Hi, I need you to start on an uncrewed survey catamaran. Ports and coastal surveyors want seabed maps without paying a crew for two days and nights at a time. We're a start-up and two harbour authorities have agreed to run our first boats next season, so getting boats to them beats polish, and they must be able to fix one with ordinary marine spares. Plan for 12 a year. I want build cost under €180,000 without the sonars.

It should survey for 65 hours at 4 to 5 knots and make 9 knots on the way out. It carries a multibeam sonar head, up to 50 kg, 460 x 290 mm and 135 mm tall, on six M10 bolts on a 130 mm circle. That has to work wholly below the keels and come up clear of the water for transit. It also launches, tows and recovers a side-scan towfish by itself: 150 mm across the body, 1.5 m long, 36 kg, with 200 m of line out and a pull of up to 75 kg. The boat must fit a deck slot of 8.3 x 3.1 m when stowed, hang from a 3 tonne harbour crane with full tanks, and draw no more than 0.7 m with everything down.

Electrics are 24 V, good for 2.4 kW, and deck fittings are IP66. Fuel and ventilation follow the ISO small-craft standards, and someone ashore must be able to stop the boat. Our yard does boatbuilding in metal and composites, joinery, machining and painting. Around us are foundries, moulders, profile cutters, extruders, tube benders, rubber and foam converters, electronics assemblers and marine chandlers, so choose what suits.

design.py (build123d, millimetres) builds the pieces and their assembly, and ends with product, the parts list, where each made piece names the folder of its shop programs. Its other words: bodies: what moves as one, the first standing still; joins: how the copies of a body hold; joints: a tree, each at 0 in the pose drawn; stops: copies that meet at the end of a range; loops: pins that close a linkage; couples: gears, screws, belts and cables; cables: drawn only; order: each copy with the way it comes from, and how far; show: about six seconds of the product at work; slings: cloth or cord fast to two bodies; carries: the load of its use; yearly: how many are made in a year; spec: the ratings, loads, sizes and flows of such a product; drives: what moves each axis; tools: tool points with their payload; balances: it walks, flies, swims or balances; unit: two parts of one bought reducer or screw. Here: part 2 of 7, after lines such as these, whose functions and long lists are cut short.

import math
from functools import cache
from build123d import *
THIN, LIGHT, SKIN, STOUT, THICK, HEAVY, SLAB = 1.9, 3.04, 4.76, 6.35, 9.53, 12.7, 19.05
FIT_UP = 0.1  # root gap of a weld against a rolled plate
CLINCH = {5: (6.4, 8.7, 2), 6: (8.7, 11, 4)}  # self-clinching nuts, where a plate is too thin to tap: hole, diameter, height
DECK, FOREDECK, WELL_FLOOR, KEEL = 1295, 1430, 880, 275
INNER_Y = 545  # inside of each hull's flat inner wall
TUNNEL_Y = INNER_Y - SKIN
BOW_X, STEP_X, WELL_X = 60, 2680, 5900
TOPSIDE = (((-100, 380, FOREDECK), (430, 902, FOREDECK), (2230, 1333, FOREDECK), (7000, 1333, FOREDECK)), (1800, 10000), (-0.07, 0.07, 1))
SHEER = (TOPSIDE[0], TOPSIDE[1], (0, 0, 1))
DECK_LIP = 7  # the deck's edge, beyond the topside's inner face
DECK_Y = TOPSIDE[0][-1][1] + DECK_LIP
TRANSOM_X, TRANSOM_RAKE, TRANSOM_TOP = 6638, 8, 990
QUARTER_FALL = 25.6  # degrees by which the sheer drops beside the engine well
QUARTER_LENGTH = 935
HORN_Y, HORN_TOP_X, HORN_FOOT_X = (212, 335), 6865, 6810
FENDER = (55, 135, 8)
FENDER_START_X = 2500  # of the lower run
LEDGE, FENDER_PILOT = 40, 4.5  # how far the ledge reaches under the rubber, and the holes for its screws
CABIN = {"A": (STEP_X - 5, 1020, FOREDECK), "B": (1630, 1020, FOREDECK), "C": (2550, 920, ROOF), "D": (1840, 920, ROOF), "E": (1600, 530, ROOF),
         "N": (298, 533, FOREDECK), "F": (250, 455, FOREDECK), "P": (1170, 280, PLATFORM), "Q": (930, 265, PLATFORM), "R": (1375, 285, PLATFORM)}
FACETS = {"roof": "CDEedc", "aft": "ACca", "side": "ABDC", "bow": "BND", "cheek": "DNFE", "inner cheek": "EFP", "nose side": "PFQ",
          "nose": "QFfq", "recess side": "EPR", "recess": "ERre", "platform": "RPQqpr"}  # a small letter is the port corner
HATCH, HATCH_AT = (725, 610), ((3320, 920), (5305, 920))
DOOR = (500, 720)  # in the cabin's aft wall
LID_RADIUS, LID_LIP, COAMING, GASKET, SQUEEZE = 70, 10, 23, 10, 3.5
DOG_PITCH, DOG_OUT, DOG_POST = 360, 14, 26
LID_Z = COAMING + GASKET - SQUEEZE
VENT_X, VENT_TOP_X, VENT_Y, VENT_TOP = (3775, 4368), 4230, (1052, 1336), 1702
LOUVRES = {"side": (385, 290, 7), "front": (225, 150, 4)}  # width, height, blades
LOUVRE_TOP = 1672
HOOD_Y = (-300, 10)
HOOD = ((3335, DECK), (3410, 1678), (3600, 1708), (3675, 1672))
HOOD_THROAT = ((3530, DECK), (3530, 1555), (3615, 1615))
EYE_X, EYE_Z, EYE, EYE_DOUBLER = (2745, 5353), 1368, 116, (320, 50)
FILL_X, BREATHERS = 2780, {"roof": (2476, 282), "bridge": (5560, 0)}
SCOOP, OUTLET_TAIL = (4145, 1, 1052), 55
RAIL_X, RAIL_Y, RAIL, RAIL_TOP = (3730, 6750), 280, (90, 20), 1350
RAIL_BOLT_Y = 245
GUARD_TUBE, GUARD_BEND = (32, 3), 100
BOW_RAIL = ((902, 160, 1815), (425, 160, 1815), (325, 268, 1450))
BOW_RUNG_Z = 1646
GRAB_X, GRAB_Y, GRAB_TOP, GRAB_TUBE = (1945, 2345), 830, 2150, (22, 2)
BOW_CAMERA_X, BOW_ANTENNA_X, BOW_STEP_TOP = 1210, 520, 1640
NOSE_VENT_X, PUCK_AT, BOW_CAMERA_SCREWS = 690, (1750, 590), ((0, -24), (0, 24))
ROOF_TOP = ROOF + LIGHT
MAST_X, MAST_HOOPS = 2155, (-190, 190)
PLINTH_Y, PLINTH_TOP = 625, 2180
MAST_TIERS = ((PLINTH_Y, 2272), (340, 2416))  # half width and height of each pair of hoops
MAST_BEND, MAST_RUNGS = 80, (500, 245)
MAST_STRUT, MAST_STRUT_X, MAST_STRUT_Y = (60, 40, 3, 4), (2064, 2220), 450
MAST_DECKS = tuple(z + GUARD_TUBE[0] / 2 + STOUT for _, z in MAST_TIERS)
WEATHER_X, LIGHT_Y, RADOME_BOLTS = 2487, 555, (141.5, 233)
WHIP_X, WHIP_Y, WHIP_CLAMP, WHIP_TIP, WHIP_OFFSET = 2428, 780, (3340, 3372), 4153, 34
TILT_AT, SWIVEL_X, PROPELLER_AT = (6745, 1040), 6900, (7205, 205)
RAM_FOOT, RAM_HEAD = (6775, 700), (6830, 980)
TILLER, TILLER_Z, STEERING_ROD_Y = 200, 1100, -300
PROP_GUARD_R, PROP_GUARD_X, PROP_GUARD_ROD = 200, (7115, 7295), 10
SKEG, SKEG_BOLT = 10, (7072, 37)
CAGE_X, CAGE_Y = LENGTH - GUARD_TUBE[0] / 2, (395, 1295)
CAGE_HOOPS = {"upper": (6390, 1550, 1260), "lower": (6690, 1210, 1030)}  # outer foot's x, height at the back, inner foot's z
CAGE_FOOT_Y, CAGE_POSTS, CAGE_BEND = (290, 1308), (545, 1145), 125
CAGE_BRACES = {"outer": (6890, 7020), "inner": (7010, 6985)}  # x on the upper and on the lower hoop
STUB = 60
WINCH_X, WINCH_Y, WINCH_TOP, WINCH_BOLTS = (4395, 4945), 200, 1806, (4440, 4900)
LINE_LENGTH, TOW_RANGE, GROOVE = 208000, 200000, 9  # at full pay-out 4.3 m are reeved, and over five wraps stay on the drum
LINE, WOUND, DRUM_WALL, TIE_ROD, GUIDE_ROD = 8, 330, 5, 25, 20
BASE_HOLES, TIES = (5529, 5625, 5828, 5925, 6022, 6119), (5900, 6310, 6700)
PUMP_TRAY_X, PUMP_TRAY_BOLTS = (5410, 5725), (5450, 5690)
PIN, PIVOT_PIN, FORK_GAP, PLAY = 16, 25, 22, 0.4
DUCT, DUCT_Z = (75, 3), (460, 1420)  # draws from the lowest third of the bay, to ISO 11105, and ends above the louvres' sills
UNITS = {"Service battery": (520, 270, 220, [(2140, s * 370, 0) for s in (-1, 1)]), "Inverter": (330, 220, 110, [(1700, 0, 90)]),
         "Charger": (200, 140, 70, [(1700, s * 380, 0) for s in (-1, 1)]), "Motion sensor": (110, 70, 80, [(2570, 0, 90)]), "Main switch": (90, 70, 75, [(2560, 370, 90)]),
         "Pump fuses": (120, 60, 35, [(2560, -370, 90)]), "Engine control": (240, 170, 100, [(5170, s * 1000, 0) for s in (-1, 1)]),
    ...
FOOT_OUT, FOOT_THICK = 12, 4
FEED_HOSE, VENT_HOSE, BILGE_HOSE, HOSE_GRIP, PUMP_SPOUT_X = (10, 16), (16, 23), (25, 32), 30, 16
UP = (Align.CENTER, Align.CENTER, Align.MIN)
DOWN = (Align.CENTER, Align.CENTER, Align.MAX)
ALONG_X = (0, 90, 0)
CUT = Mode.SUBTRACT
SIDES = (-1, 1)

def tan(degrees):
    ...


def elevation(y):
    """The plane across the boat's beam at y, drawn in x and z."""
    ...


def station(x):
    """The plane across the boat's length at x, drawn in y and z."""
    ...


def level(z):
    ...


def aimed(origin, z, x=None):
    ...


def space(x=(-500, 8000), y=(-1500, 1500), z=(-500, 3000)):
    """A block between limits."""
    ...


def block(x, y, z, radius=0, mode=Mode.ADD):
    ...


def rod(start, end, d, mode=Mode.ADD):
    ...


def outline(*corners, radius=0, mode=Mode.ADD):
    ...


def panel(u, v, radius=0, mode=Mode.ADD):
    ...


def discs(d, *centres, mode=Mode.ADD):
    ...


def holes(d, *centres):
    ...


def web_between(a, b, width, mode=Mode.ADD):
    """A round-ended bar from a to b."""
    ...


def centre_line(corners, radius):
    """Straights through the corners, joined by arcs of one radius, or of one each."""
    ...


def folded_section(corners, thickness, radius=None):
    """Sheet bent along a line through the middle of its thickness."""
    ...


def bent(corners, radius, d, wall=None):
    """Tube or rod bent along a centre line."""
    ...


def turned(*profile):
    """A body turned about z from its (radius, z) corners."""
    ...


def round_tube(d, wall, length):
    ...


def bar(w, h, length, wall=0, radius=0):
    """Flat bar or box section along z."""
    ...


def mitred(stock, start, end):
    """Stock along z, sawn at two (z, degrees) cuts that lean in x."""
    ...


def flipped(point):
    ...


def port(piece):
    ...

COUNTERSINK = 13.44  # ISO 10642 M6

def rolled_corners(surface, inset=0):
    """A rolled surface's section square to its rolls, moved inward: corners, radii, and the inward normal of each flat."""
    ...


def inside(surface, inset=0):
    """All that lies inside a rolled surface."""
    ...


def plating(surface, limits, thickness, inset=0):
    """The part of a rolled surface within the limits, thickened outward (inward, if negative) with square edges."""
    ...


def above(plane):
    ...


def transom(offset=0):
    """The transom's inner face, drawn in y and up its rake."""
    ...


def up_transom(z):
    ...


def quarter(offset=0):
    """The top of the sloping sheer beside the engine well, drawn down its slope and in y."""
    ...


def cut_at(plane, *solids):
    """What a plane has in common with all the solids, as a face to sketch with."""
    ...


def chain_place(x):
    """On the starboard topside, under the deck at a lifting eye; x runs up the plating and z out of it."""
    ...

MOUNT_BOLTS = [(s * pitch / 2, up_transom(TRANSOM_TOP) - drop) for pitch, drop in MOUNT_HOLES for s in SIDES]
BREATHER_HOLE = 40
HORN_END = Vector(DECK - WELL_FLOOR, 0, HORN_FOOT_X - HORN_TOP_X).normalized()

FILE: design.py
# ---------------------------------------------------------------- fender, bonded to flat bars on the deck's edge and screwed to a ledge that ties their feet to the topside

def make_fore_fender_bar(side):
    with BuildPart() as strip:
        add(plating(SHEER, [space(x=(BOW_X, STEP_X), z=(DECK, FOREDECK))], SKIN, -DECK_LIP - FIT_UP))
    return strip.part if side > 0 else port(strip.part)


def make_bow_fender_bar():
    with BuildPart() as strip:
        with BuildSketch(station(BOW_X)):
            panel((-INNER_Y, INNER_Y), (DECK, FOREDECK))
        extrude(amount=-SKIN)
    return strip.part


def make_aft_fender_bar(run):
    low = DECK - FENDER[1]
    mitre = [(WELL_X + SKIN - FENDER[1] * tan(QUARTER_FALL / 2), low), (WELL_X + SKIN, DECK)]
    stern = [quarter().from_local_coords((QUARTER_LENGTH, 0, -d)) for d in (0, FENDER[1])]
    with BuildPart() as strip:
        with BuildSketch(elevation(DECK_Y + SKIN)):
            outline(*mitre, *([(FENDER_START_X, DECK), (FENDER_START_X, low)] if run == "side" else [(p.X, p.Z) for p in stern]))
        extrude(amount=SKIN)
    return strip.part


def fore_fender_line(side):
    """Its centre line and radii; it starts where its outer edge meets the bow."""
    corners, radii, inward = rolled_corners(SHEER, -DECK_LIP - 2 * FIT_UP - SKIN - FENDER[0] / 2)
    way = (corners[1] - corners[0]).normalized()
    start = corners[0] + way * ((inward[0].X * FENDER[0] / 2 - corners[0].X) / way.X)
    way, heading = (corners[2] - corners[1]).normalized(), math.asin(inward[1].X)
    arc = corners[2] - way * radii[1] * math.tan(heading / 2)
    last = math.asin(math.sin(heading) - (STEP_X - 25 - arc.X) / radii[1])
    tangent = radii[1] * math.tan((heading - last) / 2)
    corners = [start, corners[1], arc + way * tangent, arc + way * tangent + Vector(math.cos(last), math.sin(last)) * (tangent + 25)]
    return [Vector(p.X, side * p.Y, FOREDECK - FENDER[1] / 2) for p in corners], radii


FORE_FENDER_SCREWS = (150, 620, 1090, 1560, 2030, 2500)  # along it
FENDER_SCREWS = {"bow": (-400, 0, 400), "side": range(100, 3400, 450), "quarter": (120, 490, 860)}


def fore_fender_screws(side):
    line = centre_line(*fore_fender_line(side))
    return [(p.X, p.Y, DECK) for p in (line @ (along / line.length) for along in FORE_FENDER_SCREWS)]


def fender_pilot():
    r, depth = FENDER_PILOT / 2, 50
    return turned((0, -1), (r, -1), (r, depth), (0, depth + 0.6 * r))


def make_fore_fender(side):
    corners, radii = fore_fender_line(side)
    with BuildPart() as fender:
        with BuildSketch(Plane(corners[0], x_dir=(0, 0, 1), z_dir=corners[1] - corners[0])):
            RectangleRounded(FENDER[1], FENDER[0], FENDER[2])
        sweep(path=centre_line(corners, radii))
        with Locations(*fore_fender_screws(side)):
            add(fender_pilot(), mode=CUT)
    return fender.part


def fender_cuts(run):
    if run == "bow":
        start, after = fore_fender_line(1)[0][:2]
        way = (after - start).normalized()
        half, mitre = start.Y - (FENDER[0] / 2 - start.X) * way.X / way.Y, math.degrees(math.atan(way.X / way.Y))
        return (-half, mitre), (half, -mitre)
    short = FENDER[1] / 2 * tan(QUARTER_FALL / 2)
    if run == "side":
        return (0, 0), (WELL_X + SKIN - FENDER_START_X - short, QUARTER_FALL / 2)
    return (short, -QUARTER_FALL / 2), (QUARTER_LENGTH, 0)


def make_straight_fender(run):
    w, h = FENDER[:2] if run == "bow" else FENDER[1::-1]
    down = Vector(0, 1) if run == "bow" else Vector(-1, 0)
    with BuildPart() as fender:
        add(mitred(bar(w, h, 5000, radius=FENDER[2]).moved(Pos(0, 0, -1000)), *fender_cuts(run)))
        with Locations(*[aimed(down * (FENDER[1] / 2) + Vector(0, 0, along), -down) for along in FENDER_SCREWS[run]]):
            add(fender_pilot(), mode=CUT)
    return fender.part


FENDER_Y, BOW_FENDER_X = DECK_Y + SKIN + FENDER[0] / 2, BOW_X - SKIN - FIT_UP - FENDER[0] / 2


def ledge_plane(run):
    """The top of a ledge."""
    return {"fore": level(DECK), "bow": level(DECK), "side": level(DECK - FENDER[1]), "quarter": quarter(-FENDER[1])}[run]


def ledge_screws(run):
    """On the starboard ledge's plane."""
    if run == "fore":
        return [spot[:2] for spot in fore_fender_screws(1)]
    return [(BOW_FENDER_X, along) if run == "bow" else (along + FENDER_START_X * (run == "side"), FENDER_Y) for along in FENDER_SCREWS[run]]


def make_ledge(run):
    plane, short = ledge_plane(run), (FENDER[1] + SKIN) * tan(QUARTER_FALL / 2)
    with BuildPart() as ledge:
        with BuildSketch(plane):
            if run == "bow":
                panel((BOW_X - SKIN - LEDGE, bow_plate_x(DECK) - FIT_UP), (-TUNNEL_Y, TUNNEL_Y))
            else:
                if run == "fore":
                    add(cut_at(plane, inside(SHEER, -DECK_LIP - FIT_UP - SKIN - LEDGE), space(x=(BOW_X - SKIN, FENDER_START_X), y=(INNER_Y + 1, 1500))))
                else:
                    panel((FENDER_START_X, WELL_X + SKIN - short) if run == "side" else (short, QUARTER_LENGTH), (INNER_Y, DECK_Y + SKIN + LEDGE))
                add(cut_at(plane, inside(TOPSIDE, -SKIN - FIT_UP / 2)), mode=CUT)
            holes(7, *ledge_screws(run))
        extrude(amount=-SKIN)
    return ledge.part


def fender_screw_places():
    runs = [(run, s) for s in SIDES for run in ("fore", "side", "quarter")] + [("bow", 1)]
    return [ledge_plane(run).location * Pos(x, s * y, -SKIN) * Rot(180, 0, 0) for run, s in runs for x, y in ledge_screws(run)]


# ---------------------------------------------------------------- cabin

def facet_corners(letters):
    return [Vector(CABIN[c]) if c.isupper() else flipped(CABIN[c.upper()]) for c in letters]


def facet_plane(letters):
    """The inside of a facet, its normal pointing out."""
    corners = facet_corners(letters)
    normal = (corners[1] - corners[0]).cross(corners[2] - corners[1]).normalized()
    normal = normal if normal.Z > 0 else -normal
    return Plane(sum(corners, Vector()) / len(corners), x_dir=(1, 0, 0) if normal.Z > 0.999 else Vector(0, 0, 1).cross(normal).cross(normal), z_dir=normal)


def facet_outline(letters):
    """Plates meet corner to corner on a ridge; in a valley each stands back from the other."""
    plane, lines = facet_plane(letters), []
    for a, b in zip(letters, letters[1:] + letters[0]):
        start, end = (plane.to_local_coords(p) for p in facet_corners(a + b))
        way = (end - start).normalized()
        inward, back = (way * start.dot(way) - start).normalized(), 0
        for other in {*FACETS.values(), *[f.swapcase() for f in FACETS.values() if f.isupper()]} - {letters}:
            if a in other and b in other and plane.to_local_coords(facet_plane(other).origin).Z > 0:
                back = LIGHT * tan(plane.z_dir.get_angle(facet_plane(other).z_dir) / 2) + 0.03
        lines.append((start + inward * back, way))
    return [p + u * ((q - p).cross(v).Z / u.cross(v).Z) for (p, u), (q, v) in zip(lines[-1:] + lines, lines)]


def make_facet(name):
    plane = facet_plane(FACETS[name])

    def spots(points):
        return [(v.X, v.Y) for v in (plane.to_local_coords(Vector(x, y, plane.origin.Z)) for x, y in points)]

    with BuildPart() as plate:
        with BuildSketch(plane):
            outline(*[(p.X, p.Y) for p in facet_outline(FACETS[name])])
            if name == "roof":
                holes(CLINCH[6][0], *spots([(PUCK_AT[0], s * PUCK_AT[1]) for s in SIDES]))
                holes(40, *spots([(MAST_X, s * PLINTH_Y) for s in SIDES]))  # cable ways under the plinths
                holes(22, *spots([(WHIP_X, s * WHIP_Y) for s in SIDES]))
                holes(BREATHER_HOLE, *spots([BREATHERS["roof"]]))
            if name == "platform":
                holes(5.5, *spots([(BOW_CAMERA_X + x, y) for x, y in BOW_CAMERA_SCREWS]))
                holes(16, *spots([(BOW_CAMERA_X, 0)]))
            if name == "nose":
                for d, at in ((40, on_nose((BOW_ANTENNA_X, 0, 0), (0, 0, 1), 0)), (20.2, nose_vent_place().position)):
                    holes(d, tuple(plane.to_local_coords(at))[:2])
            if name == "aft":
                RectangleRounded(*[v - 2 * LID_LIP - 2 * SKIN for v in DOOR], LID_RADIUS - LID_LIP - SKIN, mode=CUT)
                holes(22, *STOP_BUTTONS)
        extrude(amount=LIGHT)
    return plate.part


STOP_BUTTONS = [(-150, s * 700) for s in SIDES]  # on the aft wall


def on_nose(point, way, offset=LIGHT):
    """Where a line meets the cabin's nose."""
    plane, point, way = facet_plane(FACETS["nose"]).offset(offset), Vector(point), Vector(way)
    return point + way * ((plane.origin - point).dot(plane.z_dir) / way.dot(plane.z_dir))


def nose_vent_place():
    return aimed(on_nose((NOSE_VENT_X, 0, 0), (0, 0, 1)), facet_plane(FACETS["nose"]).z_dir)


def make_nose_vent():
    """Bedded in sealant. Its thread and back nut are not drawn"""
    return turned((6, -12), (10, -12), (10, 0), (15, 0), (15, 26), (12, 30), (0, 30), (0, 20), (6, 20))


# ---------------------------------------------------------------- hatches and door, each about the middle of its opening

def dog_spots(size):
    return [(s * DOG_PITCH / 2, t * (size[1] / 2 + DOG_OUT)) for s in SIDES for t in SIDES]


def make_coaming(size):
    x, y = (v / 2 - LID_LIP - SKIN / 2 for v in size)
    with BuildPart() as coaming:
        with BuildSketch():
            folded_section([(FIT_UP, -y), (x, -y), (x, y), (-x, y), (-x, -y), (-FIT_UP, -y)], SKIN, LID_RADIUS - LID_LIP - SKIN)
        extrude(amount=COAMING)
    return coaming.part


def make_gasket(size):
    with BuildPart() as gasket:
        with BuildSketch(level(LID_Z)):
            RectangleRounded(size[0] - 4, size[1] - 4, LID_RADIUS - 2)
            RectangleRounded(size[0] - 48, size[1] - 48, LID_RADIUS - 24, mode=CUT)
        extrude(amount=-GASKET)
    return gasket.part


def make_lid(size):
    with BuildPart() as lid:
        with BuildSketch(level(LID_Z)):
            RectangleRounded(*size, LID_RADIUS)
            for x, y in dog_spots(size):
                web_between((x, y), (x, 0.8 * y), 40)
            holes(11, *dog_spots(size))
        extrude(amount=STOUT)
    return lid.part


def make_dog_post():
    return round_tube(DOG_POST, DOG_POST / 2 - 5, LID_Z)


def make_dog_lever():
    """A clamping lever on its screw; it is lifted and reset to lie over the lid, along +y."""
    with BuildPart() as lever:
        add(turned((0, -30), (5, -30), (5, 0), (13, 0), (11, 28), (0, 28)))
        with BuildSketch(Plane.YZ):
            outline((0, 10), (95, 30), (95, 39), (0, 26), radius=3)
        extrude(amount=6, both=True)
    return lever.part


HATCH_PLACES = [Pos(x, s * y, DECK) for s in SIDES for x, y in HATCH_AT]


def door_place():
    return facet_plane(FACETS["aft"]).offset(LIGHT).location


def dog_places():
    return [place * Pos(spot) * Rot(0, 0, 180 * (spot[1] > 0)) for place, size in (*[(p, HATCH) for p in HATCH_PLACES], (door_place(), DOOR)) for spot in dog_spots(size)]


# ---------------------------------------------------------------- vent boxes and the bridge's vent hood

VENT_HALF = (VENT_Y[1] - VENT_Y[0]) / 2 - LIGHT
VENT_MIDDLE = sum(VENT_Y) / 2
SIDE_LOUVRE_AT = (4030, LOUVRE_TOP - 10 - LOUVRES["side"][1] / 2)
FRONT_LOUVRE_Z = LOUVRE_TOP - LOUVRES["front"][1] / 2


def louvre_screws(name):
    w, h, _ = LOUVRES[name]
    return [(s * (w / 2 - 10), t * (h / 2 - 10)) for s in SIDES for t in SIDES]


def louvre_seat(name):
    Rectangle(LOUVRES[name][0] - 44, LOUVRES[name][1] - 44)
    discs(CLINCH[5][0], *louvre_screws(name))


def standing(corners, thickness):
    """Lifts the ends of a folded section's centre line so that its leaning legs stand on their edges."""
    corners = [Vector(p) for p in corners]
    for end, near in ((0, 1), (-1, -2)):
        way = (corners[near] - corners[end]).normalized()
        corners[end] += way * (thickness / 2 * abs(way.X / way.Y))
    return corners


def make_vent_wrap():
    half = LIGHT / 2
    with BuildPart() as wrap:
        with BuildSketch(Plane.XZ):
            folded_section(standing([(VENT_X[0] + half, DECK), (VENT_X[0] + half, VENT_TOP - half), (VENT_TOP_X - half, VENT_TOP - half), (VENT_X[1] - half, DECK)], LIGHT), LIGHT)
        extrude(amount=VENT_HALF, both=True)
        with BuildSketch(Plane((VENT_X[0], 0, FRONT_LOUVRE_Z), x_dir=(0, 1, 0), z_dir=(1, 0, 0))):
            louvre_seat("front")
        extrude(amount=LIGHT, mode=CUT)
        with BuildSketch(Plane((VENT_X[1] - half, 0, DECK), x_dir=(0, 1, 0), z_dir=(VENT_TOP - half - DECK, 0, VENT_X[1] - VENT_TOP_X))):
            for s in SIDES:  # drains
                panel((s * 60, s * 110), (-10, 15))
        extrude(amount=LIGHT, both=True, mode=CUT)
    return wrap.part


def make_vent_side(inner):
    with BuildPart() as side:
        with BuildSketch(elevation(VENT_Y[0] + LIGHT if inner else VENT_Y[1])):
            outline((VENT_X[0], DECK), (VENT_X[1], DECK), (VENT_TOP_X, VENT_TOP), (VENT_X[0], VENT_TOP))
        extrude(amount=LIGHT)
        if inner:
            with BuildSketch(elevation(VENT_Y[0] + LIGHT).shift_origin((SIDE_LOUVRE_AT[0], VENT_Y[0] + LIGHT, SIDE_LOUVRE_AT[1]))):
                louvre_seat("side")
            extrude(amount=LIGHT, mode=CUT)
    return side.part


def make_duct():
    return round_tube(*DUCT, DUCT_Z[1] - DUCT_Z[0])


def make_duct_flange():
    with BuildPart() as flange:
        with BuildSketch():
            Circle(UNITS["Blower"][0] / 2)
            SlotCenterToCenter(UNITS["Blower"][0] + 2 * FOOT_OUT, 30)
            holes(DUCT[0] - 2 * DUCT[1], (0, 0))
            holes(6, *[(s * (UNITS["Blower"][0] / 2 + FOOT_OUT), 0) for s in SIDES])
        extrude(amount=STOUT)
    return flange.part


def make_louvre(name):
    """Blades cut free on three sides and folded outward."""
    w, h, count = LOUVRES[name]
    pitch = (h - 40) / count
    tops = [h / 2 - 24 - k * pitch for k in range(count)]
    with BuildPart() as louvre:
        with BuildSketch():
            RectangleRounded(w, h, 5)
            holes(5.5, *louvre_screws(name))
            for top in tops:
                panel((24 - w / 2, w / 2 - 24), (top - pitch + 7, top), mode=CUT)
        extrude(amount=THIN)
        with BuildSketch(Plane.YZ):
            for top in tops:
                tip = Vector(top - 3, THIN / 2) + Vector(-(pitch - 13), 0).rotate(Axis.Z, -30)
                folded_section([(top + 2, THIN / 2), (top - 3, THIN / 2), tip], THIN, 2)
        extrude(amount=w / 2 - 27, both=True)
    return louvre.part


def louvre_places(name):
    if name == "side":
        return [aimed((SIDE_LOUVRE_AT[0], s * VENT_Y[0], SIDE_LOUVRE_AT[1]), (0, -s, 0), (s, 0, 0)) for s in SIDES]
    return [aimed((VENT_X[0], s * VENT_MIDDLE, FRONT_LOUVRE_Z), (-1, 0, 0), (0, -1, 0)) for s in SIDES]


def make_hood_side():
    with BuildPart() as side:
        with BuildSketch(elevation(HOOD_Y[1])):
            outline(*HOOD, *HOOD_THROAT[::-1])
        extrude(amount=LIGHT)
    return side.part


def make_hood_wrap(corners, inward):
    line = [(x + inward * LIGHT / 2, z - inward * LIGHT / 2 * (z > DECK)) for x, z in corners]
    with BuildPart() as wrap:
        with BuildSketch(elevation(HOOD_Y[1] - LIGHT)):
            folded_section([standing(line, LIGHT)[0], *line[1:]], LIGHT)
        extrude(amount=HOOD_Y[1] - HOOD_Y[0] - 2 * LIGHT)
    return wrap.part


def make_hood_grille():
    """Slotted against spray, across the hood's mouth."""
    low, high = (Vector(x, HOOD_Y[0], z) for x, z in (HOOD_THROAT[-1], HOOD[-1]))
    width, height = HOOD_Y[1] - HOOD_Y[0], (high - low).length - LIGHT
    with BuildPart() as grille:
        with BuildSketch(Plane(low, x_dir=(0, 1, 0), z_dir=Vector(0, 1, 0).cross(high - low))):
            panel((0, width), (0, height))
            with Locations((width / 2, height / 2)), GridLocations(12, 0, 24, 1):
                SlotOverall(height - 24, 6, rotation=90, mode=CUT)
        extrude(amount=LIGHT)
    return grille.part


# ---------------------------------------------------------------- eyes, cleats, rails

def make_lifting_eye():
    """It stands over the topside and its chain plate. The boat is lifted with a spreader."""
    with BuildPart() as eye:
        with BuildSketch(Plane.XZ):
            discs(EYE, (0, EYE_Z - DECK))
            panel((-EYE / 2, EYE / 2), (0, EYE_Z - DECK))
            holes(48, (0, EYE_Z - DECK))
        extrude(amount=HEAVY / 2, both=True)
    return eye.part


def eye_place(x):
    chain = Plane(chain_place(x))
    at = chain.from_local_coords((0, 0, (THICK - SKIN) / 2))
    return aimed((at.X, at.Y, DECK), (0, 0, 1), chain.y_dir)


def make_eye_doubler():
    """Lies on the deck's edge, notched round the aft eye."""
    (length, width), eye = EYE_DOUBLER, eye_place(EYE_X[1]).position
    with BuildPart() as plate:
        with BuildSketch(level(DECK)):
            panel((eye.X - length / 2, eye.X + length / 2), (DECK_Y - width, DECK_Y), 8)
            panel((eye.X - EYE / 2 - FIT_UP, eye.X + EYE / 2 + FIT_UP), (eye.Y - HEAVY / 2, DECK_Y + 1), mode=CUT)
        extrude(amount=STOUT)
    return plate.part


def make_cleat():
    with BuildPart() as cleat:
        with BuildSketch():
            SlotOverall(210, 40)
        extrude(amount=6)
        for x in (-55, 55):
            add(turned((0, 6), (13, 6), (9, 20), (9, 62), (16, 68), (16, 74), (0, 76)).moved(Pos(x, 0, 0)))
        rod((-95, 0, 44), (95, 0, 44), 10)
    return cleat.part


CLAM_SHELLS = {"Skin fitting": (80, 56, 16, ((-7, 7),)), "Scoop": (150, 88, 24, ((4, 20), (-16, -6)))}  # length, width, height, and the slots across it


def make_skin_fitting(name):
    """A clam shell, round forward and open aft, bedded in sealant. Its thread, back nut and the barbs of its tail are not drawn"""
    length, width, height, slots = CLAM_SHELLS[name]
    tail, nose = BILGE_HOSE[0] / 2, (length - width) / 2
    with BuildPart() as fitting:
        with BuildSketch():
            discs(width, (nose, 0))
            panel((-length / 2, nose), (-width / 2, width / 2))
        extrude(amount=height, taper=20)
        add(turned((0, -OUTLET_TAIL), (tail, -OUTLET_TAIL), (tail, -20), (16, -20), (16, 0), (0, 0)))
        rod((0, 0, -OUTLET_TAIL), (0, 0, height - 3), 2 * tail - 5, CUT)
        for slot in slots:
            block((-length, 2), slot, (4, height + 1), mode=CUT)
    return fitting.part


def bow_plate_place():
    """On the outside of the bow plate, x across the boat and y down."""
    way = Vector(118 - 70, 0, 1060 - (FOREDECK - SKIN - 0.35)).normalized()
    normal = Vector(way.Z, 0, -way.X)
    return aimed(Vector(118, 0, 1060) - way * 75 + normal * SKIN / 2, normal, (0, 1, 0))


def bow_plate_x(z):
    plane = Plane(bow_plate_place())
    return plane.origin.X - (z - plane.origin.Z) * plane.z_dir.Z / plane.z_dir.X


TOW_LUGS, TOW_BAR = (-170, -55, 55, 170), 20


def make_tow_doubler():
    with BuildPart() as plate:
        with BuildSketch():
            RectangleRounded(380, 120, 12)
        extrude(amount=STOUT)
    return plate.part


def make_tow_lug():
    with BuildPart() as lug:
        with BuildSketch(Plane.YZ):
            outline((-52, STOUT), (52, STOUT), (24, 66), (-24, 66))
            holes(TOW_BAR + 0.1, (0, 38))
        extrude(amount=THICK / 2, both=True)
    return lug.part


def make_tow_bar():
    with BuildPart() as pin:
        Cylinder(TOW_BAR / 2, 360, align=UP)
    return pin.part


RAIL_BOLTS = (*WINCH_BOLTS, *PUMP_TRAY_BOLTS, *TIES)


def make_deck_rail():
    with BuildPart() as rail:
        with BuildSketch():
            panel(RAIL_X, (-RAIL[0] / 2, RAIL[0] / 2))
            holes(10, *[(x, RAIL_BOLT_Y - RAIL_Y) for x in RAIL_BOLTS])
        extrude(amount=RAIL[1] / 2, both=True)
    return rail.part


RAIL_PAD = (50, RAIL_TOP - RAIL[1] - DECK, 80)


def make_rail_pad():
    return bar(*RAIL_PAD)


def bow_rail_feet():
    aft, knee, foot = (Vector(p) for p in BOW_RAIL)
    return [(on_nose(knee, end - knee), (knee - end).normalized(), facet_plane(FACETS["nose"]).z_dir) for end in (aft, foot)]


def bow_rail_line():
    aft, fore = (at + way * STUB for at, way, _ in bow_rail_feet())
    return [aft, Vector(BOW_RAIL[1]), fore]


def make_bow_rail():
    return bent(bow_rail_line(), GUARD_BEND, *GUARD_TUBE)


RAIL_EYE = (40, 22, 6)  # outside, hole, and height of its centre over the rail


def rail_eye_place():
    """At the centre of the starboard rail's bend, x toward its knee and z square to its plane."""
    aft, knee, fore = bow_rail_line()
    a, b = (aft - knee).normalized(), (fore - knee).normalized()
    inward = (a + b).normalized()
    return aimed(knee + inward * (GUARD_BEND / math.sin(math.radians(a.get_angle(b) / 2))), a.cross(b), -inward)


def make_rail_eye():
    crown = GUARD_BEND + GUARD_TUBE[0] / 2
    with BuildPart() as eye:
        with BuildSketch():
            discs(RAIL_EYE[0], (crown + RAIL_EYE[2], 0))
            holes(RAIL_EYE[1], (crown + RAIL_EYE[2], 0))
            holes(2 * crown, (0, 0))
        extrude(amount=SKIN / 2, both=True)
    return eye.part


def bow_rung():
    at, way, _ = bow_rail_feet()[1]
    at += way * ((BOW_RUNG_Z - at.Z) / way.Z)
    return (flipped(at), flipped(way)), (at, way)


GRAB_LINE = [(GRAB_X[0], 0, ROOF_TOP + LIGHT), (GRAB_X[0], 0, GRAB_TOP), (GRAB_X[1], 0, GRAB_TOP), (GRAB_X[1], 0, ROOF_TOP + LIGHT)]
GRAB_BEND = 55


def make_grab_rail():
    return bent(GRAB_LINE, GRAB_BEND, *GRAB_TUBE)


def make_grab_pad():
    with BuildPart() as pad:
        with BuildSketch():
            RectangleRounded(44, 44, 8)
        extrude(amount=LIGHT)
    return pad.part


BOW_STEP = (110, 160)


def bow_step_cuts():
    slope = facet_plane(FACETS["nose"]).z_dir.get_angle(Vector(0, 0, 1))
    return (on_nose((BOW_ANTENNA_X, 0, 0), (0, 0, 1)).Z - BOW_STEP_TOP + 0.02, slope), (0, 0)


def make_bow_step():
    with BuildPart() as step:
        add(mitred(bar(*BOW_STEP, 200).moved(Pos(0, 0, -150)), *bow_step_cuts()))
        Cylinder(6, 300, mode=CUT)
    return step.part


# ---------------------------------------------------------------- mast

PLINTH_X, PLINTH_HALF, PLINTH_HOLE_X, PLINTH_HOLE = (1885, 2410), (66, 46), MAST_X - 105, 40
PLINTH_WAYS = ((8, (-9, 0)), (5, (9, 0)), (5, (0, -10)), (5, (0, 10)), (5, (10, 10)))  # the cables through its entry plate


def make_plinth():
    foot, top = (v - LIGHT / 2 for v in PLINTH_HALF)
    with BuildPart() as plinth:
        with BuildSketch(station(PLINTH_X[0] + LIGHT)):
            folded_section(standing([(-foot, ROOF_TOP), (-top, PLINTH_TOP - LIGHT / 2), (top, PLINTH_TOP - LIGHT / 2), (foot, ROOF_TOP)], LIGHT), LIGHT)
        extrude(amount=PLINTH_X[1] - PLINTH_X[0] - 2 * LIGHT)
        with BuildSketch(level(PLINTH_TOP)):
            discs(GUARD_TUBE[0] + 0.2, *[(MAST_X + x, 0) for x in MAST_HOOPS])
            discs(PLINTH_HOLE, (PLINTH_HOLE_X, 0))
        extrude(amount=-LIGHT, mode=CUT)
    return plinth.part


def make_plinth_end():
    foot, top = PLINTH_HALF
    with BuildPart() as end:
        with BuildSketch(Plane.YZ):
            outline((-foot, ROOF_TOP), (foot, ROOF_TOP), (top, PLINTH_TOP), (-top, PLINTH_TOP))
        extrude(amount=LIGHT)
    return end.part


def arch_line(half, foot, top):
    return [(0, -half, foot), (0, -half, top), (0, half, top), (0, half, foot)]


def mast_hoop_line(tier):
    return arch_line(MAST_TIERS[tier][0], (ROOF_TOP, MAST_DECKS[0])[tier], MAST_TIERS[tier][1])


def make_mast_hoop(tier):
    return bent(mast_hoop_line(tier), MAST_BEND, *GUARD_TUBE)


MAST_RUNG = tuple((Vector(x, 0, 0), Vector(0, 1, 0)) for x in MAST_HOOPS)
CAMERA_SPOTS = (((10, -575), 90, -1), ((10, 575), -90, -1), ((-160, 0), 0, 1), ((160, 0), 180, 1))  # where on the lower deck, heading, standing or hanging
CAMERA_SCREWS = ((0, -32), (0, 32))


def camera_places():
    return [Pos(MAST_X + x, y, MAST_DECKS[0] - STOUT * (up < 0)) * Rot(0, 0, turn) * Rot(180 * (up < 0), 0, 0) for (x, y), turn, up in CAMERA_SPOTS]


RADOME_SPOTS = [(s * RADOME_BOLTS[0] / 2, t * RADOME_BOLTS[1] / 2) for s in SIDES for t in SIDES]


def make_mast_deck(tier):
    x, y = MAST_HOOPS[1] + GUARD_TUBE[0] / 2 + 2, MAST_TIERS[tier][0] - (25, 45)[tier]
    with BuildPart() as deck:
        with BuildSketch(level(MAST_DECKS[tier])):
            panel((-x, x), (-y, y), 12)
            if tier:
                web_between((0, 0), (WEATHER_X - MAST_X, 0), 110)
                holes(12, (WEATHER_X - MAST_X, 0))
                holes(9, *RADOME_SPOTS)
                holes(30, (0, 0))
            else:
                holes(5.5, *[Vector(at) + Vector(spot).rotate(Axis.Z, turn) for at, turn, _ in CAMERA_SPOTS for spot in CAMERA_SCREWS])
                holes(40, (0, -200), (0, 200))
        extrude(amount=-STOUT)
    return deck.part


MAST_STRUT_RUN = Vector(MAST_STRUT_X[1] - MAST_STRUT_X[0], 0, MAST_DECKS[0] - STOUT - ROOF_TOP)


def mast_strut_cuts():
    lean = round(MAST_STRUT_RUN.get_angle(Vector(0, 0, 1)), 2)
    return (0.02, lean), (round(MAST_STRUT_RUN.length - 0.03, 2), lean)


def make_mast_strut():
    w, h, wall, corner = MAST_STRUT
    return mitred(bar(w, h, 500, wall, corner).moved(Pos(0, 0, -100)), *mast_strut_cuts())


def make_light_screen():
    with BuildPart() as screen:
        with BuildSketch(Plane.XZ):
            outline((-105, 0), (105, 0), (45, 80), (-45, 80))
        extrude(amount=LIGHT / 2, both=True)
    return screen.part


def make_radome():
    with BuildPart() as dome:
        with BuildSketch(Plane.XZ):
            outline((0, 0), (205, 0), (230, 32), (196, 256), (0, 264))
        revolve(axis=Axis.Z)
        fillet(dome.edges().filter_by(GeomType.CIRCLE).filter_by(lambda e: e.center().Z > 20), 34)
        with Locations(*RADOME_SPOTS):
            Cylinder(4, 18, align=UP, mode=CUT)
    return dome.part


def make_dome_camera():
    """It looks toward -x."""
    with BuildPart() as camera:
        block((-18, 18), (-42, 42), (0, 14))
        add(turned((0, -50), (40, -50), (44, -44), (44, 30), (38, 52), (24, 62), (20, 62), (20, 54), (0, 54)).moved(aimed((0, 0, 50), (-1, 0, 0))))
        with Locations(*CAMERA_SCREWS):
            Cylinder(2.5, 10, align=UP, mode=CUT)
    return camera.part


def make_camera_lens():
    with BuildPart() as lens:
        add(turned((0, 54), (20, 54), (20, 63), (12, 67), (0, 68)).moved(aimed((0, 0, 50), (-1, 0, 0))))
    return lens.part


def make_bow_camera():
    with BuildPart() as camera:
        add(turned((0, 0), (54, 0), (54, 6), (36, 6), (36, 30), (62, 34), (62, 42), (38, 48), (38, 105), (0, 105)))
        with BuildSketch(Plane.XZ):
            outline((-96, 98), (92, 112), (92, 200), (-96, 218), radius=14)
        extrude(amount=80, both=True)
        block((-100, -90), (-66, 66), (114, 202), mode=CUT)
        with Locations(*BOW_CAMERA_SCREWS):
            Cylinder(2.5, 12, align=UP, mode=CUT)
    return camera.part


def on_stud(*profile, stud=(12, 14)):
    """A turned instrument that screws on by a hollow stud, onto its own sealing ring."""
    return turned((0, -stud[1]), (stud[0] / 2, -stud[1]), (stud[0] / 2, 0), *profile)


LIGHT_BOSS = (48, 14)


def make_light_boss():
    return round_tube(LIGHT_BOSS[0], LIGHT_BOSS[0] / 2 - 6, LIGHT_BOSS[1])

def make_side_light():
    return on_stud((38, 0), (38, 10), (34, 10), (34, 52), (38, 52), (38, 59), (30, 64), (0, 64), stud=(12, 12))


def make_weather_sensor():
    with BuildPart() as sensor:
        add(on_stud((26, 0), (26, 6), (46, 8), (46, 14), (28, 22), (28, 50), (56, 54), (56, 98), (50, 104), (0, 104)))
        with Locations((0, 0, 104)), PolarLocations(42, 6):  # its lid's screw wells
            Cylinder(5, 16, mode=CUT)
        with Locations((0, 0, 76)), PolarLocations(58, 12, 15):  # flutes
            Cylinder(7, 36, mode=CUT)
    return sensor.part


def make_puck():
    return on_stud((27, 0), (27, 16), (22, 22), (0, 22), stud=(6, 8))


def make_satellite_antenna():
    return on_stud((28, 0), (28, 8), (9, 12), (9, 84), (30, 100), (84, 116), (84, 126), (60, 138), (0, 146))


def make_short_whip():
    return on_stud((22, 0), (22, 10), (12, 14), (11, 165), (8, 170), (7, 452), (0, 455))


POLE, POLE_Z, POLE_HOLE = (36, 3), (2125, 3400), (20, 3215)  # the hole lets the cable out
WHIP_FOOT_Z, WHIP_STUD, WHIP_TAIL = ROOF_TOP + STOUT, WHIP_CLAMP[1] - WHIP_CLAMP[0], 92
WHIP_PIVOT, STAY_FOOT, STAY_HEAD = (0, 2183), (72, 2112), (42, 2660)


def make_long_whip():
    top = WHIP_TIP - WHIP_CLAMP[1]
    return turned((0, -WHIP_TAIL), (6.5, -WHIP_TAIL), (6.5, -WHIP_STUD), (8, -WHIP_STUD), (8, 0), (12, 0), (12, 20), (11, 24), (9, top - 4), (0, top))


def make_whip_clamp():
    """About the whip's seat. Its pinch screws are not drawn"""
    with BuildPart() as clamp:
        with BuildSketch():
            discs(POLE[0] + 10, (WHIP_OFFSET, 0))
            web_between((0, 0), (WHIP_OFFSET, 0), 28)
            holes(POLE[0], (WHIP_OFFSET, 0))
            holes(16, (0, 0))
        extrude(amount=-WHIP_STUD)
    return clamp.part


def make_whip_foot():
    with BuildPart() as foot:
        with BuildSketch(level(ROOF_TOP)):
            panel((-48, 124), (-42, 42), 8)
            holes(20, (0, 0))
        extrude(amount=STOUT)
    return foot.part


def make_whip_cheek():
    """Tacked with the pole between the pair, which sets their gap."""
    with BuildPart() as cheek:
        with BuildSketch(Plane.XZ):
            outline((-36, WHIP_FOOT_Z), (112, WHIP_FOOT_Z), (112, 2222), (-36, 2222))
            fillet([v for v in vertices() if v.X > 100 and v.Y > 2200], 105)
            holes(10.5, WHIP_PIVOT, STAY_FOOT)
        extrude(amount=STOUT / 2, both=True)
    return cheek.part


def make_whip_pole():
    with BuildPart() as pole:
        add(round_tube(*POLE, POLE_Z[1] - POLE_Z[0]).moved(Pos(0, 0, POLE_Z[0])))
        rod((0, -30, WHIP_PIVOT[1]), (0, 30, WHIP_PIVOT[1]), 10.5, CUT)
        rod((0, 0, POLE_HOLE[1]), (-30, 0, POLE_HOLE[1]), POLE_HOLE[0], CUT)
    return pole.part


def make_pole_lug():
    with BuildPart() as lug:
        with BuildSketch(Plane.XZ):
            outline((POLE[0] / 2, STAY_HEAD[1] - 26), (60, STAY_HEAD[1] - 14), (60, STAY_HEAD[1] + 14), (POLE[0] / 2, STAY_HEAD[1] + 26))
            holes(10.5, STAY_HEAD)
        extrude(amount=STOUT / 2, both=True)
    return lug.part


def make_whip_stay():
    """A locking telescopic stay. With its upper bolt drawn, the pole folds forward for the road; that is no joint here"""
    foot, head = (Vector(x, 0, z) for x, z in (STAY_FOOT, STAY_HEAD))
    way = (head - foot).normalized()
    with BuildPart() as stay:
        rod(foot, foot + way * 380, 32)
        rod(foot + way * 380, head - way * 20, 22)
        rod(foot - Vector(0, POLE[0] / 2), foot + Vector(0, POLE[0] / 2), 34)
        rod(head - Vector(0, 11), head + Vector(0, 11), 44)
        add(space((0, 100), (-STOUT / 2, STOUT / 2), (STAY_HEAD[1] - 27, 2800)), mode=CUT)
        for at in (foot, head):
            rod(at - Vector(0, 30), at + Vector(0, 30), 10.5, CUT)
    return stay.part


# ---------------------------------------------------------------- outboard, about its own centre plane

def pod(rows, wall=0):
    """A smooth body through level sections (z, fore end, aft end, half width, fullness)."""
    wires = []
    for z, fore, aft, half, full in rows:
        turns = [k * math.pi / 12 for k in range(24)]
        bulge = [[math.copysign(abs(f(t)) ** (2 / full), round(f(t), 9)) * (abs(f(t)) > 1e-9) for f in (math.cos, math.sin)] for t in turns]
        points = [Vector((fore + aft) / 2 + u * ((aft - fore) / 2 - wall), v * (half - wall), z) for u, v in bulge]
        wires.append(Wire([Edge.make_spline(points, periodic=True, parameters=list(range(25)))]))
    return Solid.make_loft(wires)


PAN_Z = 1165
COWL = ((PAN_Z, 6650, 7372, 190, 3.4), (1240, 6632, 7392, 202, 3.4), (1330, 6630, 7400, 206, 3.4), (1420, 6640, 7400, 204, 3.4), (1490, 6668, 7396, 198, 3.4),
        (1545, 6735, 7386, 186, 3.4), (1578, 6850, 7366, 156, 3.2), (1592, 7000, 7325, 92, 2.6))
COWL_INSIDE = ((PAN_Z - 1, *COWL[0][1:]), COWL[1], (1330, 6630, 7400, 203, 3.4), (1420, 6642, 7400, 190, 3.4), (1490, 6676, 7394, 177, 3.4), (1537, 6765, 7374, 160, 3.2))
COWL_FACET, COWL_SEAM_X = ((205, 1340), (168, 1560)), 7270  # y and z of the foot and the crease of each flat shoulder
APRON = ((640, 6950, 7190, 46, 2.5), (740, 6948, 7215, 54, 2.5), (840, 6946, 7265, 76, 2.6), (960, 6946, 7305, 112, 2.8))
LOWER_COWL = ((940, 6943, 7330, 134, 2.9), (1030, 6942, 7352, 160, 3), (1140, 6940, 7364, 176, 3))
PLATE_Z = PROPELLER_AT[1] + PROP_GUARD_R + PROP_GUARD_ROD / 2
GUARD_SCREWS = (7240, 7270)  # flush in the anti-ventilation plate, which comes close under the cage at full tilt
TILT_POINT = Vector(TILT_AT[0], 0, TILT_AT[1])


def grooved_post(x, y, foot):
    """A steering pin with a groove for its clip, above the drag link."""
    top = TILLER_Z + THICK + 0.3
    add(turned((0, foot), (7.97, foot), (7.97, top), (6, top), (6, top + 1.35), (7.97, top + 1.35), (7.97, top + 5), (0, top + 5)).moved(Pos(x, y, 0)))


def make_cowl():
    with BuildPart() as cowl:
        add(pod(COWL))
        (foot_y, foot_z), (crease_y, crease_z) = COWL_FACET
        for s in SIDES:
            add(above(Plane((0, s * foot_y, foot_z), z_dir=(0, s * (crease_z - foot_z), foot_y - crease_y))), mode=CUT)
        add(pod(COWL_INSIDE, 7), mode=CUT)
        block((COWL_SEAM_X, COWL_SEAM_X + 4), (-250, 250), (1548, 1600), mode=CUT)  # the seam of the intake's lid
        block((6636, 6652), (-45, 45), (PAN_Z + 8, PAN_Z + 30), 3)  # latch
        block((7370, 7420), (-105, 105), (1470, 1492), mode=CUT)  # air intake
    return cowl.part


def make_powerhead():
    with BuildPart() as head:
        block((6860, 7180), (-95, 95), (PAN_Z, 1440), 14)
        block((7180, 7310), (-80, 80), (1200, 1430), 18)
        rod((6950, 0, 1440), (6950, 0, 1490), 220)
        rod((7230, 0, 1430), (7230, 0, 1465), 120)
        rod((6815, -70, 1260), (6815, -70, 1430), 100)
        block((6775, 6865), (10, 120), (1220, 1420), 12)
        for z in (1240, 1310, 1380):
            rod((6850, 112, z), (7250, 112, z), 52)
    return head.part


def make_engine_leg():
    z = PROPELLER_AT[1]
    with BuildPart() as leg:
        add(pod([(1128, 6700, 7366, 174, 3.4), (1146, 6668, 7370, 184, 3.4), COWL[0]]))
        add(pod(LOWER_COWL))
        add(pod(APRON))
        add(pod([(PLATE_Z + 4, 6890, 7180, 36, 2.2), (520, 6885, 7175, 38, 2.2), (600, 6862, 7195, 50, 2.4), (636, 6858, 7200, 54, 2.4)]))
        block((6960, 7170), (-30, 30), (620, 660))
        with BuildSketch(level(PLATE_Z)):
            outline((6900, -20), (7050, -80), (7305, -80), (7305, 80), (7050, 80), (6900, 20), radius=18)
        extrude(amount=10)
        with Locations(*[(x, 0, PLATE_Z + 10) for x in GUARD_SCREWS]):
            CounterSinkHole(3.3, COUNTERSINK / 2, 10, 90)
        add(pod([(z, 6885, 7105, 22, 2), (310, 6885, 7095, 22, 2), (PLATE_Z + 6, 6912, 7104, 19, 2)]))
        add(turned((0, 6850), (16, 6860), (36, 6900), (48, 6960), (50, 7030), (46, 7142), (0, 7142)).moved(aimed((0, 0, z), (1, 0, 0))))
        with BuildSketch(Plane.XZ):
            outline((6920, z - 20), (7045, 20), (7106, 15), (7098, z - 20), radius=10)
            holes(10.5, SKEG_BOLT)
        extrude(amount=SKEG / 2, both=True)
        rod((SWIVEL_X, 0, 630), (SWIVEL_X, 0, 1135), 32)
        block((SWIVEL_X - TILLER - 18, SWIVEL_X + 30), (-20, 20), (TILLER_Z - 14, TILLER_Z - 0.1))
        grooved_post(SWIVEL_X - TILLER, 0, TILLER_Z - 5)
        rod((7070, 0, z), (7150, 0, z), 25.1, CUT)
    return leg.part


def make_propeller():
    """About its own shaft, which lies along x."""
    sections = []
    for r, chord in ((30, 74), (65, 112), (100, 126), (130, 100), (150, 36)):
        pitch = math.atan(300 / (2 * math.pi * r))
        plane = Plane((0, 0, r), x_dir=(math.sin(pitch), math.cos(pitch), 0), z_dir=(0, 0, 1))
        arcs = [[(s * chord / 2, 0), (0, s * (5 - r / 50)), (-s * chord / 2, 0)] for s in SIDES]
        sections.append(Wire([Edge.make_three_point_arc(*map(plane.from_local_coords, arc)) for arc in arcs]))
    with BuildPart() as propeller:
        add(turned((0, -130), (12.5, -130), (12.5, -62.5), (45, -62.5), (42, 55), (45, 66), (34, 66), (34, 50), (0, 50)).moved(Rot(*ALONG_X)))
        for k in range(3):
            add(Solid.make_loft(sections).moved(Rot(120 * k + 60, 0, 0)))
    return propeller.part


def make_clamp_bracket():
    face = transom(THICK + SLAB)
    top = up_transom(TRANSOM_TOP)
    pad = [face.from_local_coords((0, v, 0)) for v in (top + 3, top - 335)]
    with BuildPart() as bracket:
        for s in SIDES:
            with BuildSketch(face):
                panel(sorted((s * 75, s * 195)), (top - 335, top), 12)
                holes(13, *MOUNT_BOLTS)
            extrude(amount=14)
            with BuildSketch(elevation(s * 90)):
                outline((pad[1].X + 3, pad[1].Z + 12), (6800, 668), (6826, 800), (6822, 1010), (6770, 1066), (6715, 1050), (6712, pad[0].Z + 6), (pad[0].X + 3, pad[0].Z + 6))
                discs(68, TILT_AT)
                holes(34.2, TILT_AT)
            extrude(amount=15, both=True)
        rod((RAM_FOOT[0], -80, RAM_FOOT[1]), (RAM_FOOT[0], 80, RAM_FOOT[1]), PIN)
        for s in SIDES:
            rod((RAM_FOOT[0], s * 10.2, RAM_FOOT[1]), (RAM_FOOT[0], s * 80, RAM_FOOT[1]), 26)
    return bracket.part


def make_swivel_bracket():
    with BuildPart() as swivel:
        rod((SWIVEL_X, 0, 640), (SWIVEL_X, 0, TILLER_Z - 14.2), 64)
        for s in SIDES:
            with BuildSketch(elevation(s * 42)):
                outline((6745, 1016), (6805, 1004), (6815, 900), (6875, 760), (6905, 760), (6905, 1080), (6790, 1080), (6745, 1064))
            extrude(amount=14, both=True)
        block((6872, 6900), (-40, 40), (770, 1078))
        rod(TILT_POINT - Vector(0, 74.8), TILT_POINT + Vector(0, 74.8), 52)
        rod(TILT_POINT - Vector(0, 150), TILT_POINT + Vector(0, 175), 34)
        rod((RAM_HEAD[0], -30, RAM_HEAD[1]), (RAM_HEAD[0], 30, RAM_HEAD[1]), PIN)
        rod((SWIVEL_X, 0, 600), (SWIVEL_X, 0, 1200), 32.2, CUT)
        rod(TILT_POINT - Vector(0, 200), TILT_POINT + Vector(0, 200), 20.1, CUT)
    return swivel.part


def cylinder_place(foot, head, y=0):
    way = Vector(head[0] - foot[0], 0, head[1] - foot[1])
    return aimed((foot[0], y, foot[1]), way, way.cross(Vector(0, 1, 0)))


def cylinder_eye(z, neck):
    rod((0, -10, z), (0, 10, z), 32)
    block((-11, 11), (-10, 10), (z, z + neck))
    rod((0, -20, z), (0, 20, z), PIN + 0.1, CUT)


def make_cylinder_barrel(neck, length, rod_d, ports):
    """Along z from its rear pin, which lies along y; the oil ports face +x."""
    with BuildPart() as barrel:
        cylinder_eye(0, neck + 2)
        add(turned((0, neck), (19, neck), (21, neck + 2), (21, length - 2), (19, length), (rod_d / 2 + 0.05, length), (rod_d / 2 + 0.05, length - 30),
                   (16, length - 30), (16, neck + 10), (0, neck + 10)))
        for z in ports:
            rod((18, 0, z), (31, 0, z), 20)
    return barrel.part


def make_cylinder_rod(piston, pin, rod_d):
    """piston: where it starts and ends."""
    with BuildPart() as ram:
        add(turned((0, piston[0]), (15.95, piston[0]), (15.95, piston[1]), (rod_d / 2, piston[1]), (rod_d / 2, pin - 20), (0, pin - 20)))
        cylinder_eye(pin, -24)
    return ram.part


def make_tilt_barrel():
    with BuildPart() as barrel:
        add(make_cylinder_barrel(22, 226, 18, ()))
        block((-20, 20), (15, 66), (50, 90), 5)  # pump and its motor
        rod((0, 46, 85), (0, 46, 165), 44)
    return barrel.part


def make_steering_barrel():
    """Screws onto the tilt tube; z runs to starboard from the engine's centre plane."""
    with BuildPart() as barrel:
        add(turned((17, 150), (25, 150), (25, 435), (20, 440), (0, 440), (0, 425), (10.05, 425), (10.05, 175), (17, 175)))
        block((-22, 22), (-60, -15), (300, 430), 6)
    return barrel.part


def make_steering_rod():
    with BuildPart() as ram:
        rod(TILT_POINT + Vector(0, STEERING_ROD_Y), TILT_POINT + Vector(0, 310), 20)
        rod((TILT_AT[0], STEERING_ROD_Y, TILT_AT[1] - 15), (TILT_AT[0], STEERING_ROD_Y, TILLER_Z - 0.1), 28)
        grooved_post(TILT_AT[0], STEERING_ROD_Y, TILLER_Z - 5)
    return ram.part


LINK_EYES = ((TILT_AT[0], STEERING_ROD_Y), (SWIVEL_X - TILLER, 0))


def make_drag_link():
    with BuildPart() as link:
        with BuildSketch(level(TILLER_Z)):
            web_between(*LINK_EYES, 36)
            holes(PIN, *LINK_EYES)
        extrude(amount=THICK)
    return link.part


def make_guard_ring():
    with BuildPart() as ring:
        Torus(PROP_GUARD_R, PROP_GUARD_ROD / 2)
    return ring.part


GUARD_RIB, GUARD_HANGER, GUARD_GAP = (10, 5), (40, 10), PROP_GUARD_X[1] - PROP_GUARD_X[0] - PROP_GUARD_ROD


def make_guard_rib():
    return bar(*GUARD_RIB, GUARD_GAP)


def make_guard_hanger():
    with BuildPart() as hanger:
        add(bar(*GUARD_HANGER, GUARD_GAP))
        for x in GUARD_SCREWS:
            at = Vector(0, 0, x - PROP_GUARD_X[0] - PROP_GUARD_ROD / 2)
            rod(at - Vector(0, 10), at + Vector(0, 10), 6, CUT)
    return hanger.part


def make_guard_shoe():
    """Ties the guard's lowest rib to the skeg."""
    x, foot = PROP_GUARD_X[0], PROPELLER_AT[1] - PROP_GUARD_R - GUARD_RIB[1] / 2
    with BuildPart() as shoe:
        with BuildSketch(elevation(SKEG / 2 + STOUT)):
            outline((x - 63, 24), (x - 63, 52), (x - 18, 52), (x + 40, 14), (x + 40, foot), (x + 7, foot), (x + 7, 12), (x - 20, 12))
            holes(10.5, SKEG_BOLT)
        extrude(amount=STOUT)
    return shoe.part


def make_anode():
    with BuildPart() as anode:
        block((-20, 20), (-90, 90), (0, 4))
        with BuildSketch():
            SlotOverall(130, 60, rotation=90)
        extrude(amount=25, taper=15)
    return anode.part


# ---------------------------------------------------------------- engine cage, starboard

def cage_corners(hoop):
    foot_x, top, foot_z = CAGE_HOOPS[hoop]
    outer = Vector(foot_x, CAGE_FOOT_Y[1], DECK - (foot_x - WELL_X - SKIN) * tan(QUARTER_FALL))
    inner = Vector(HORN_FOOT_X + (foot_z - WELL_FLOOR) * -HORN_END.Z / HORN_END.X, CAGE_FOOT_Y[0], foot_z)
    return [outer, Vector(CAGE_X, CAGE_Y[1], top), Vector(CAGE_X, CAGE_Y[0], top), inner]


def cage_foot(hoop, end):
    corners = cage_corners(hoop)
    at, toward, normal = (*corners[:2], quarter().z_dir) if end == "outer" else (*corners[:1:-1], HORN_END)
    return at, (toward - at).normalized(), normal


def cage_line(hoop, side):
    outer, inner = (at + way * STUB for at, way, _ in (cage_foot(hoop, end) for end in ("outer", "inner")))
    return [p if side > 0 else flipped(p) for p in (outer, *cage_corners(hoop)[1:3], inner)]


def make_cage_hoop(hoop, side):
    return bent(cage_line(hoop, side), CAGE_BEND, *GUARD_TUBE)


def cage_brace(end, side):
    ends = [(at + way * ((x - at.X) / way.X), way) for x, (at, way, _) in zip(CAGE_BRACES[end], (cage_foot(hoop, end) for hoop in CAGE_HOOPS))]
    return [(at, way) if side > 0 else (flipped(at), flipped(way)) for at, way in ends]


CAGE_POST = [(Vector(CAGE_X, 0, top), Vector(0, 1, 0)) for _, top, _ in CAGE_HOOPS.values()]


# ---------------------------------------------------------------- pieces that the deck gear shares

def make_bush(bore, outside, length, flange):
    """Its flange (diameter, thickness) stands on z = 0. A shoulder, a clip or a screw keeps each bush in, whatever its press fit does."""
    r, press = bore / 2, outside / 2 + 0.04
    return turned((r, 1 - length), (r + 0.5, -length), (press - 1, -length), (press, 1.5 - length), (press, 0), (flange[0] / 2, 0), (flange[0] / 2, flange[1]), (r + 0.5, flange[1]), (r, flange[1] - 0.5))


def make_seat_tube(outside, bore, length, undersize=0):
    r, mouth, out = (bore - undersize) / 2, bore / 2 + 0.5, outside / 2
    return turned((mouth, 0), (out - 0.5, 0), (out, 0.5), (out, length - 0.5), (out - 0.5, length), (mouth, length), (r, length - mouth + r), (r, mouth - r))


PIN_BUSH = (18, 17, 1)  # flanged polymer bush for a 16 pin: outside, length over its flange, and the flange's thickness


def make_pin_bush():
    outside, length, flange = PIN_BUSH
    return turned((PIN / 2 + 0.03, flange - length), (outside / 2 - 0.3, flange - length), (outside / 2 + 0.04, flange + 1 - length), (outside / 2 + 0.04, 0), (12, 0), (12, flange), (PIN / 2 + 0.03, flange))


def pin_groove(grip):
    """Middle, root diameter and width of the groove for a DIN 6799 clip."""
    return -grip - 1.475, 12, 1.35


def make_pin(grip):
    """Its head stands on z = 0."""
    r, (middle, root, width) = PIN / 2 - 0.03, pin_groove(grip)
    top, foot = middle + width / 2, middle - width / 2
    return turned((0, 5), (11, 5), (12, 4), (12, 0), (r, 0), (r, top), (root / 2, top), (root / 2, foot), (r, foot), (r, top - 4), (r - 1, top - 5), (0, top - 5))


POST = 16


def make_post(length):
    """A spacer bar, tapped M6 at its top."""
    with BuildPart() as post:
        Cylinder(POST / 2, length, align=UP)
        with Locations((0, 0, length)):
            Cylinder(3, 20, align=DOWN, mode=CUT)
    return post.part


def belt_grooves(d):
    with BuildSketch(mode=Mode.PRIVATE) as grooves:
        with PolarLocations(d / 2 - 0.55, round(math.pi * (d + 1.14) / 5)):
            Circle(1.6)
    return grooves.sketch


def make_pulley(d, bore):
    """HTD 5M for a 15 mm belt, about the middle of its rim."""
    with BuildPart() as pulley:
        hub = bore / 2 + 9
        add(turned((bore / 2, -22), (hub, -22), (hub, -10), (d / 2 + 3, -10), (d / 2 + 3, -8.5), (d / 2, -8.5), (d / 2, 8.5), (d / 2 + 3, 8.5), (d / 2 + 3, 10), (bore / 2, 10)))
        extrude(belt_grooves(d), amount=8.5, both=True, mode=CUT)
        rod((0, 0, -16), (40, 0, -16), 6, CUT)
    return pulley.part


def make_set_screw(d):
    """ISO 4026, 8 long."""
    return turned((0, 0), (d / 2, 0), (d / 2, 0.1 * d - 8), (0.4 * d, -8), (0, -8))


def make_belt(d, span):
    with BuildPart() as belt:
        with BuildSketch():
            web_between((0, 0), (span, 0), d + 4.6)
            web_between((0, 0), (span, 0), d + 0.06, CUT)
        extrude(amount=7.5, both=True)
    return belt.part


def sheave_groove(radius):
    return 0, 2 * radius - LINE, GROOVE


def line_groove(radius):
    panel((radius - LINE / 2, radius + 3 * LINE), (-GROOVE / 2, GROOVE / 2), LINE / 2, CUT)


def make_sheave(radius, hub):
    """Its rim fills the block, so that the line cannot drop beside it."""
    rim, bore, half = radius + LINE, PIN / 2 + 0.1, hub / 2 - 1.5
    with BuildPart() as sheave:
        with BuildSketch(Plane.XZ):
            outline(*[(r, s * z) for s in SIDES for r, z in ((bore, hub / 2 - 1), (bore + 1, hub / 2), (22, hub / 2), (22, half), (rim - 1, half), (rim, half - 1))[::-s]])
            line_groove(radius)
        revolve(axis=Axis.Z)
    return sheave.part


ROLLER_R, ROLLER_RIM, ROLLER_SLEEVE = 24, 26, (14, 1.5)


def make_roller(gap):
    """Its groove takes the line's side pull. It runs on a sleeve that the bolt clamps between the cheeks."""
    bore, half = ROLLER_SLEEVE[0] / 2 + 0.25, gap / 2 - PLAY
    with BuildPart() as roller:
        with BuildSketch(Plane.XZ):
            outline(*[(r, s * z) for s in SIDES for r, z in ((bore, half - 0.5), (bore + 0.5, half), (ROLLER_RIM - 0.5, half), (ROLLER_RIM, half - 0.5))[::-s]])
            line_groove(ROLLER_R)
        revolve(axis=Axis.Z)
    return roller.part


def make_roller_sleeve(gap):
    return round_tube(*ROLLER_SLEEVE, gap)
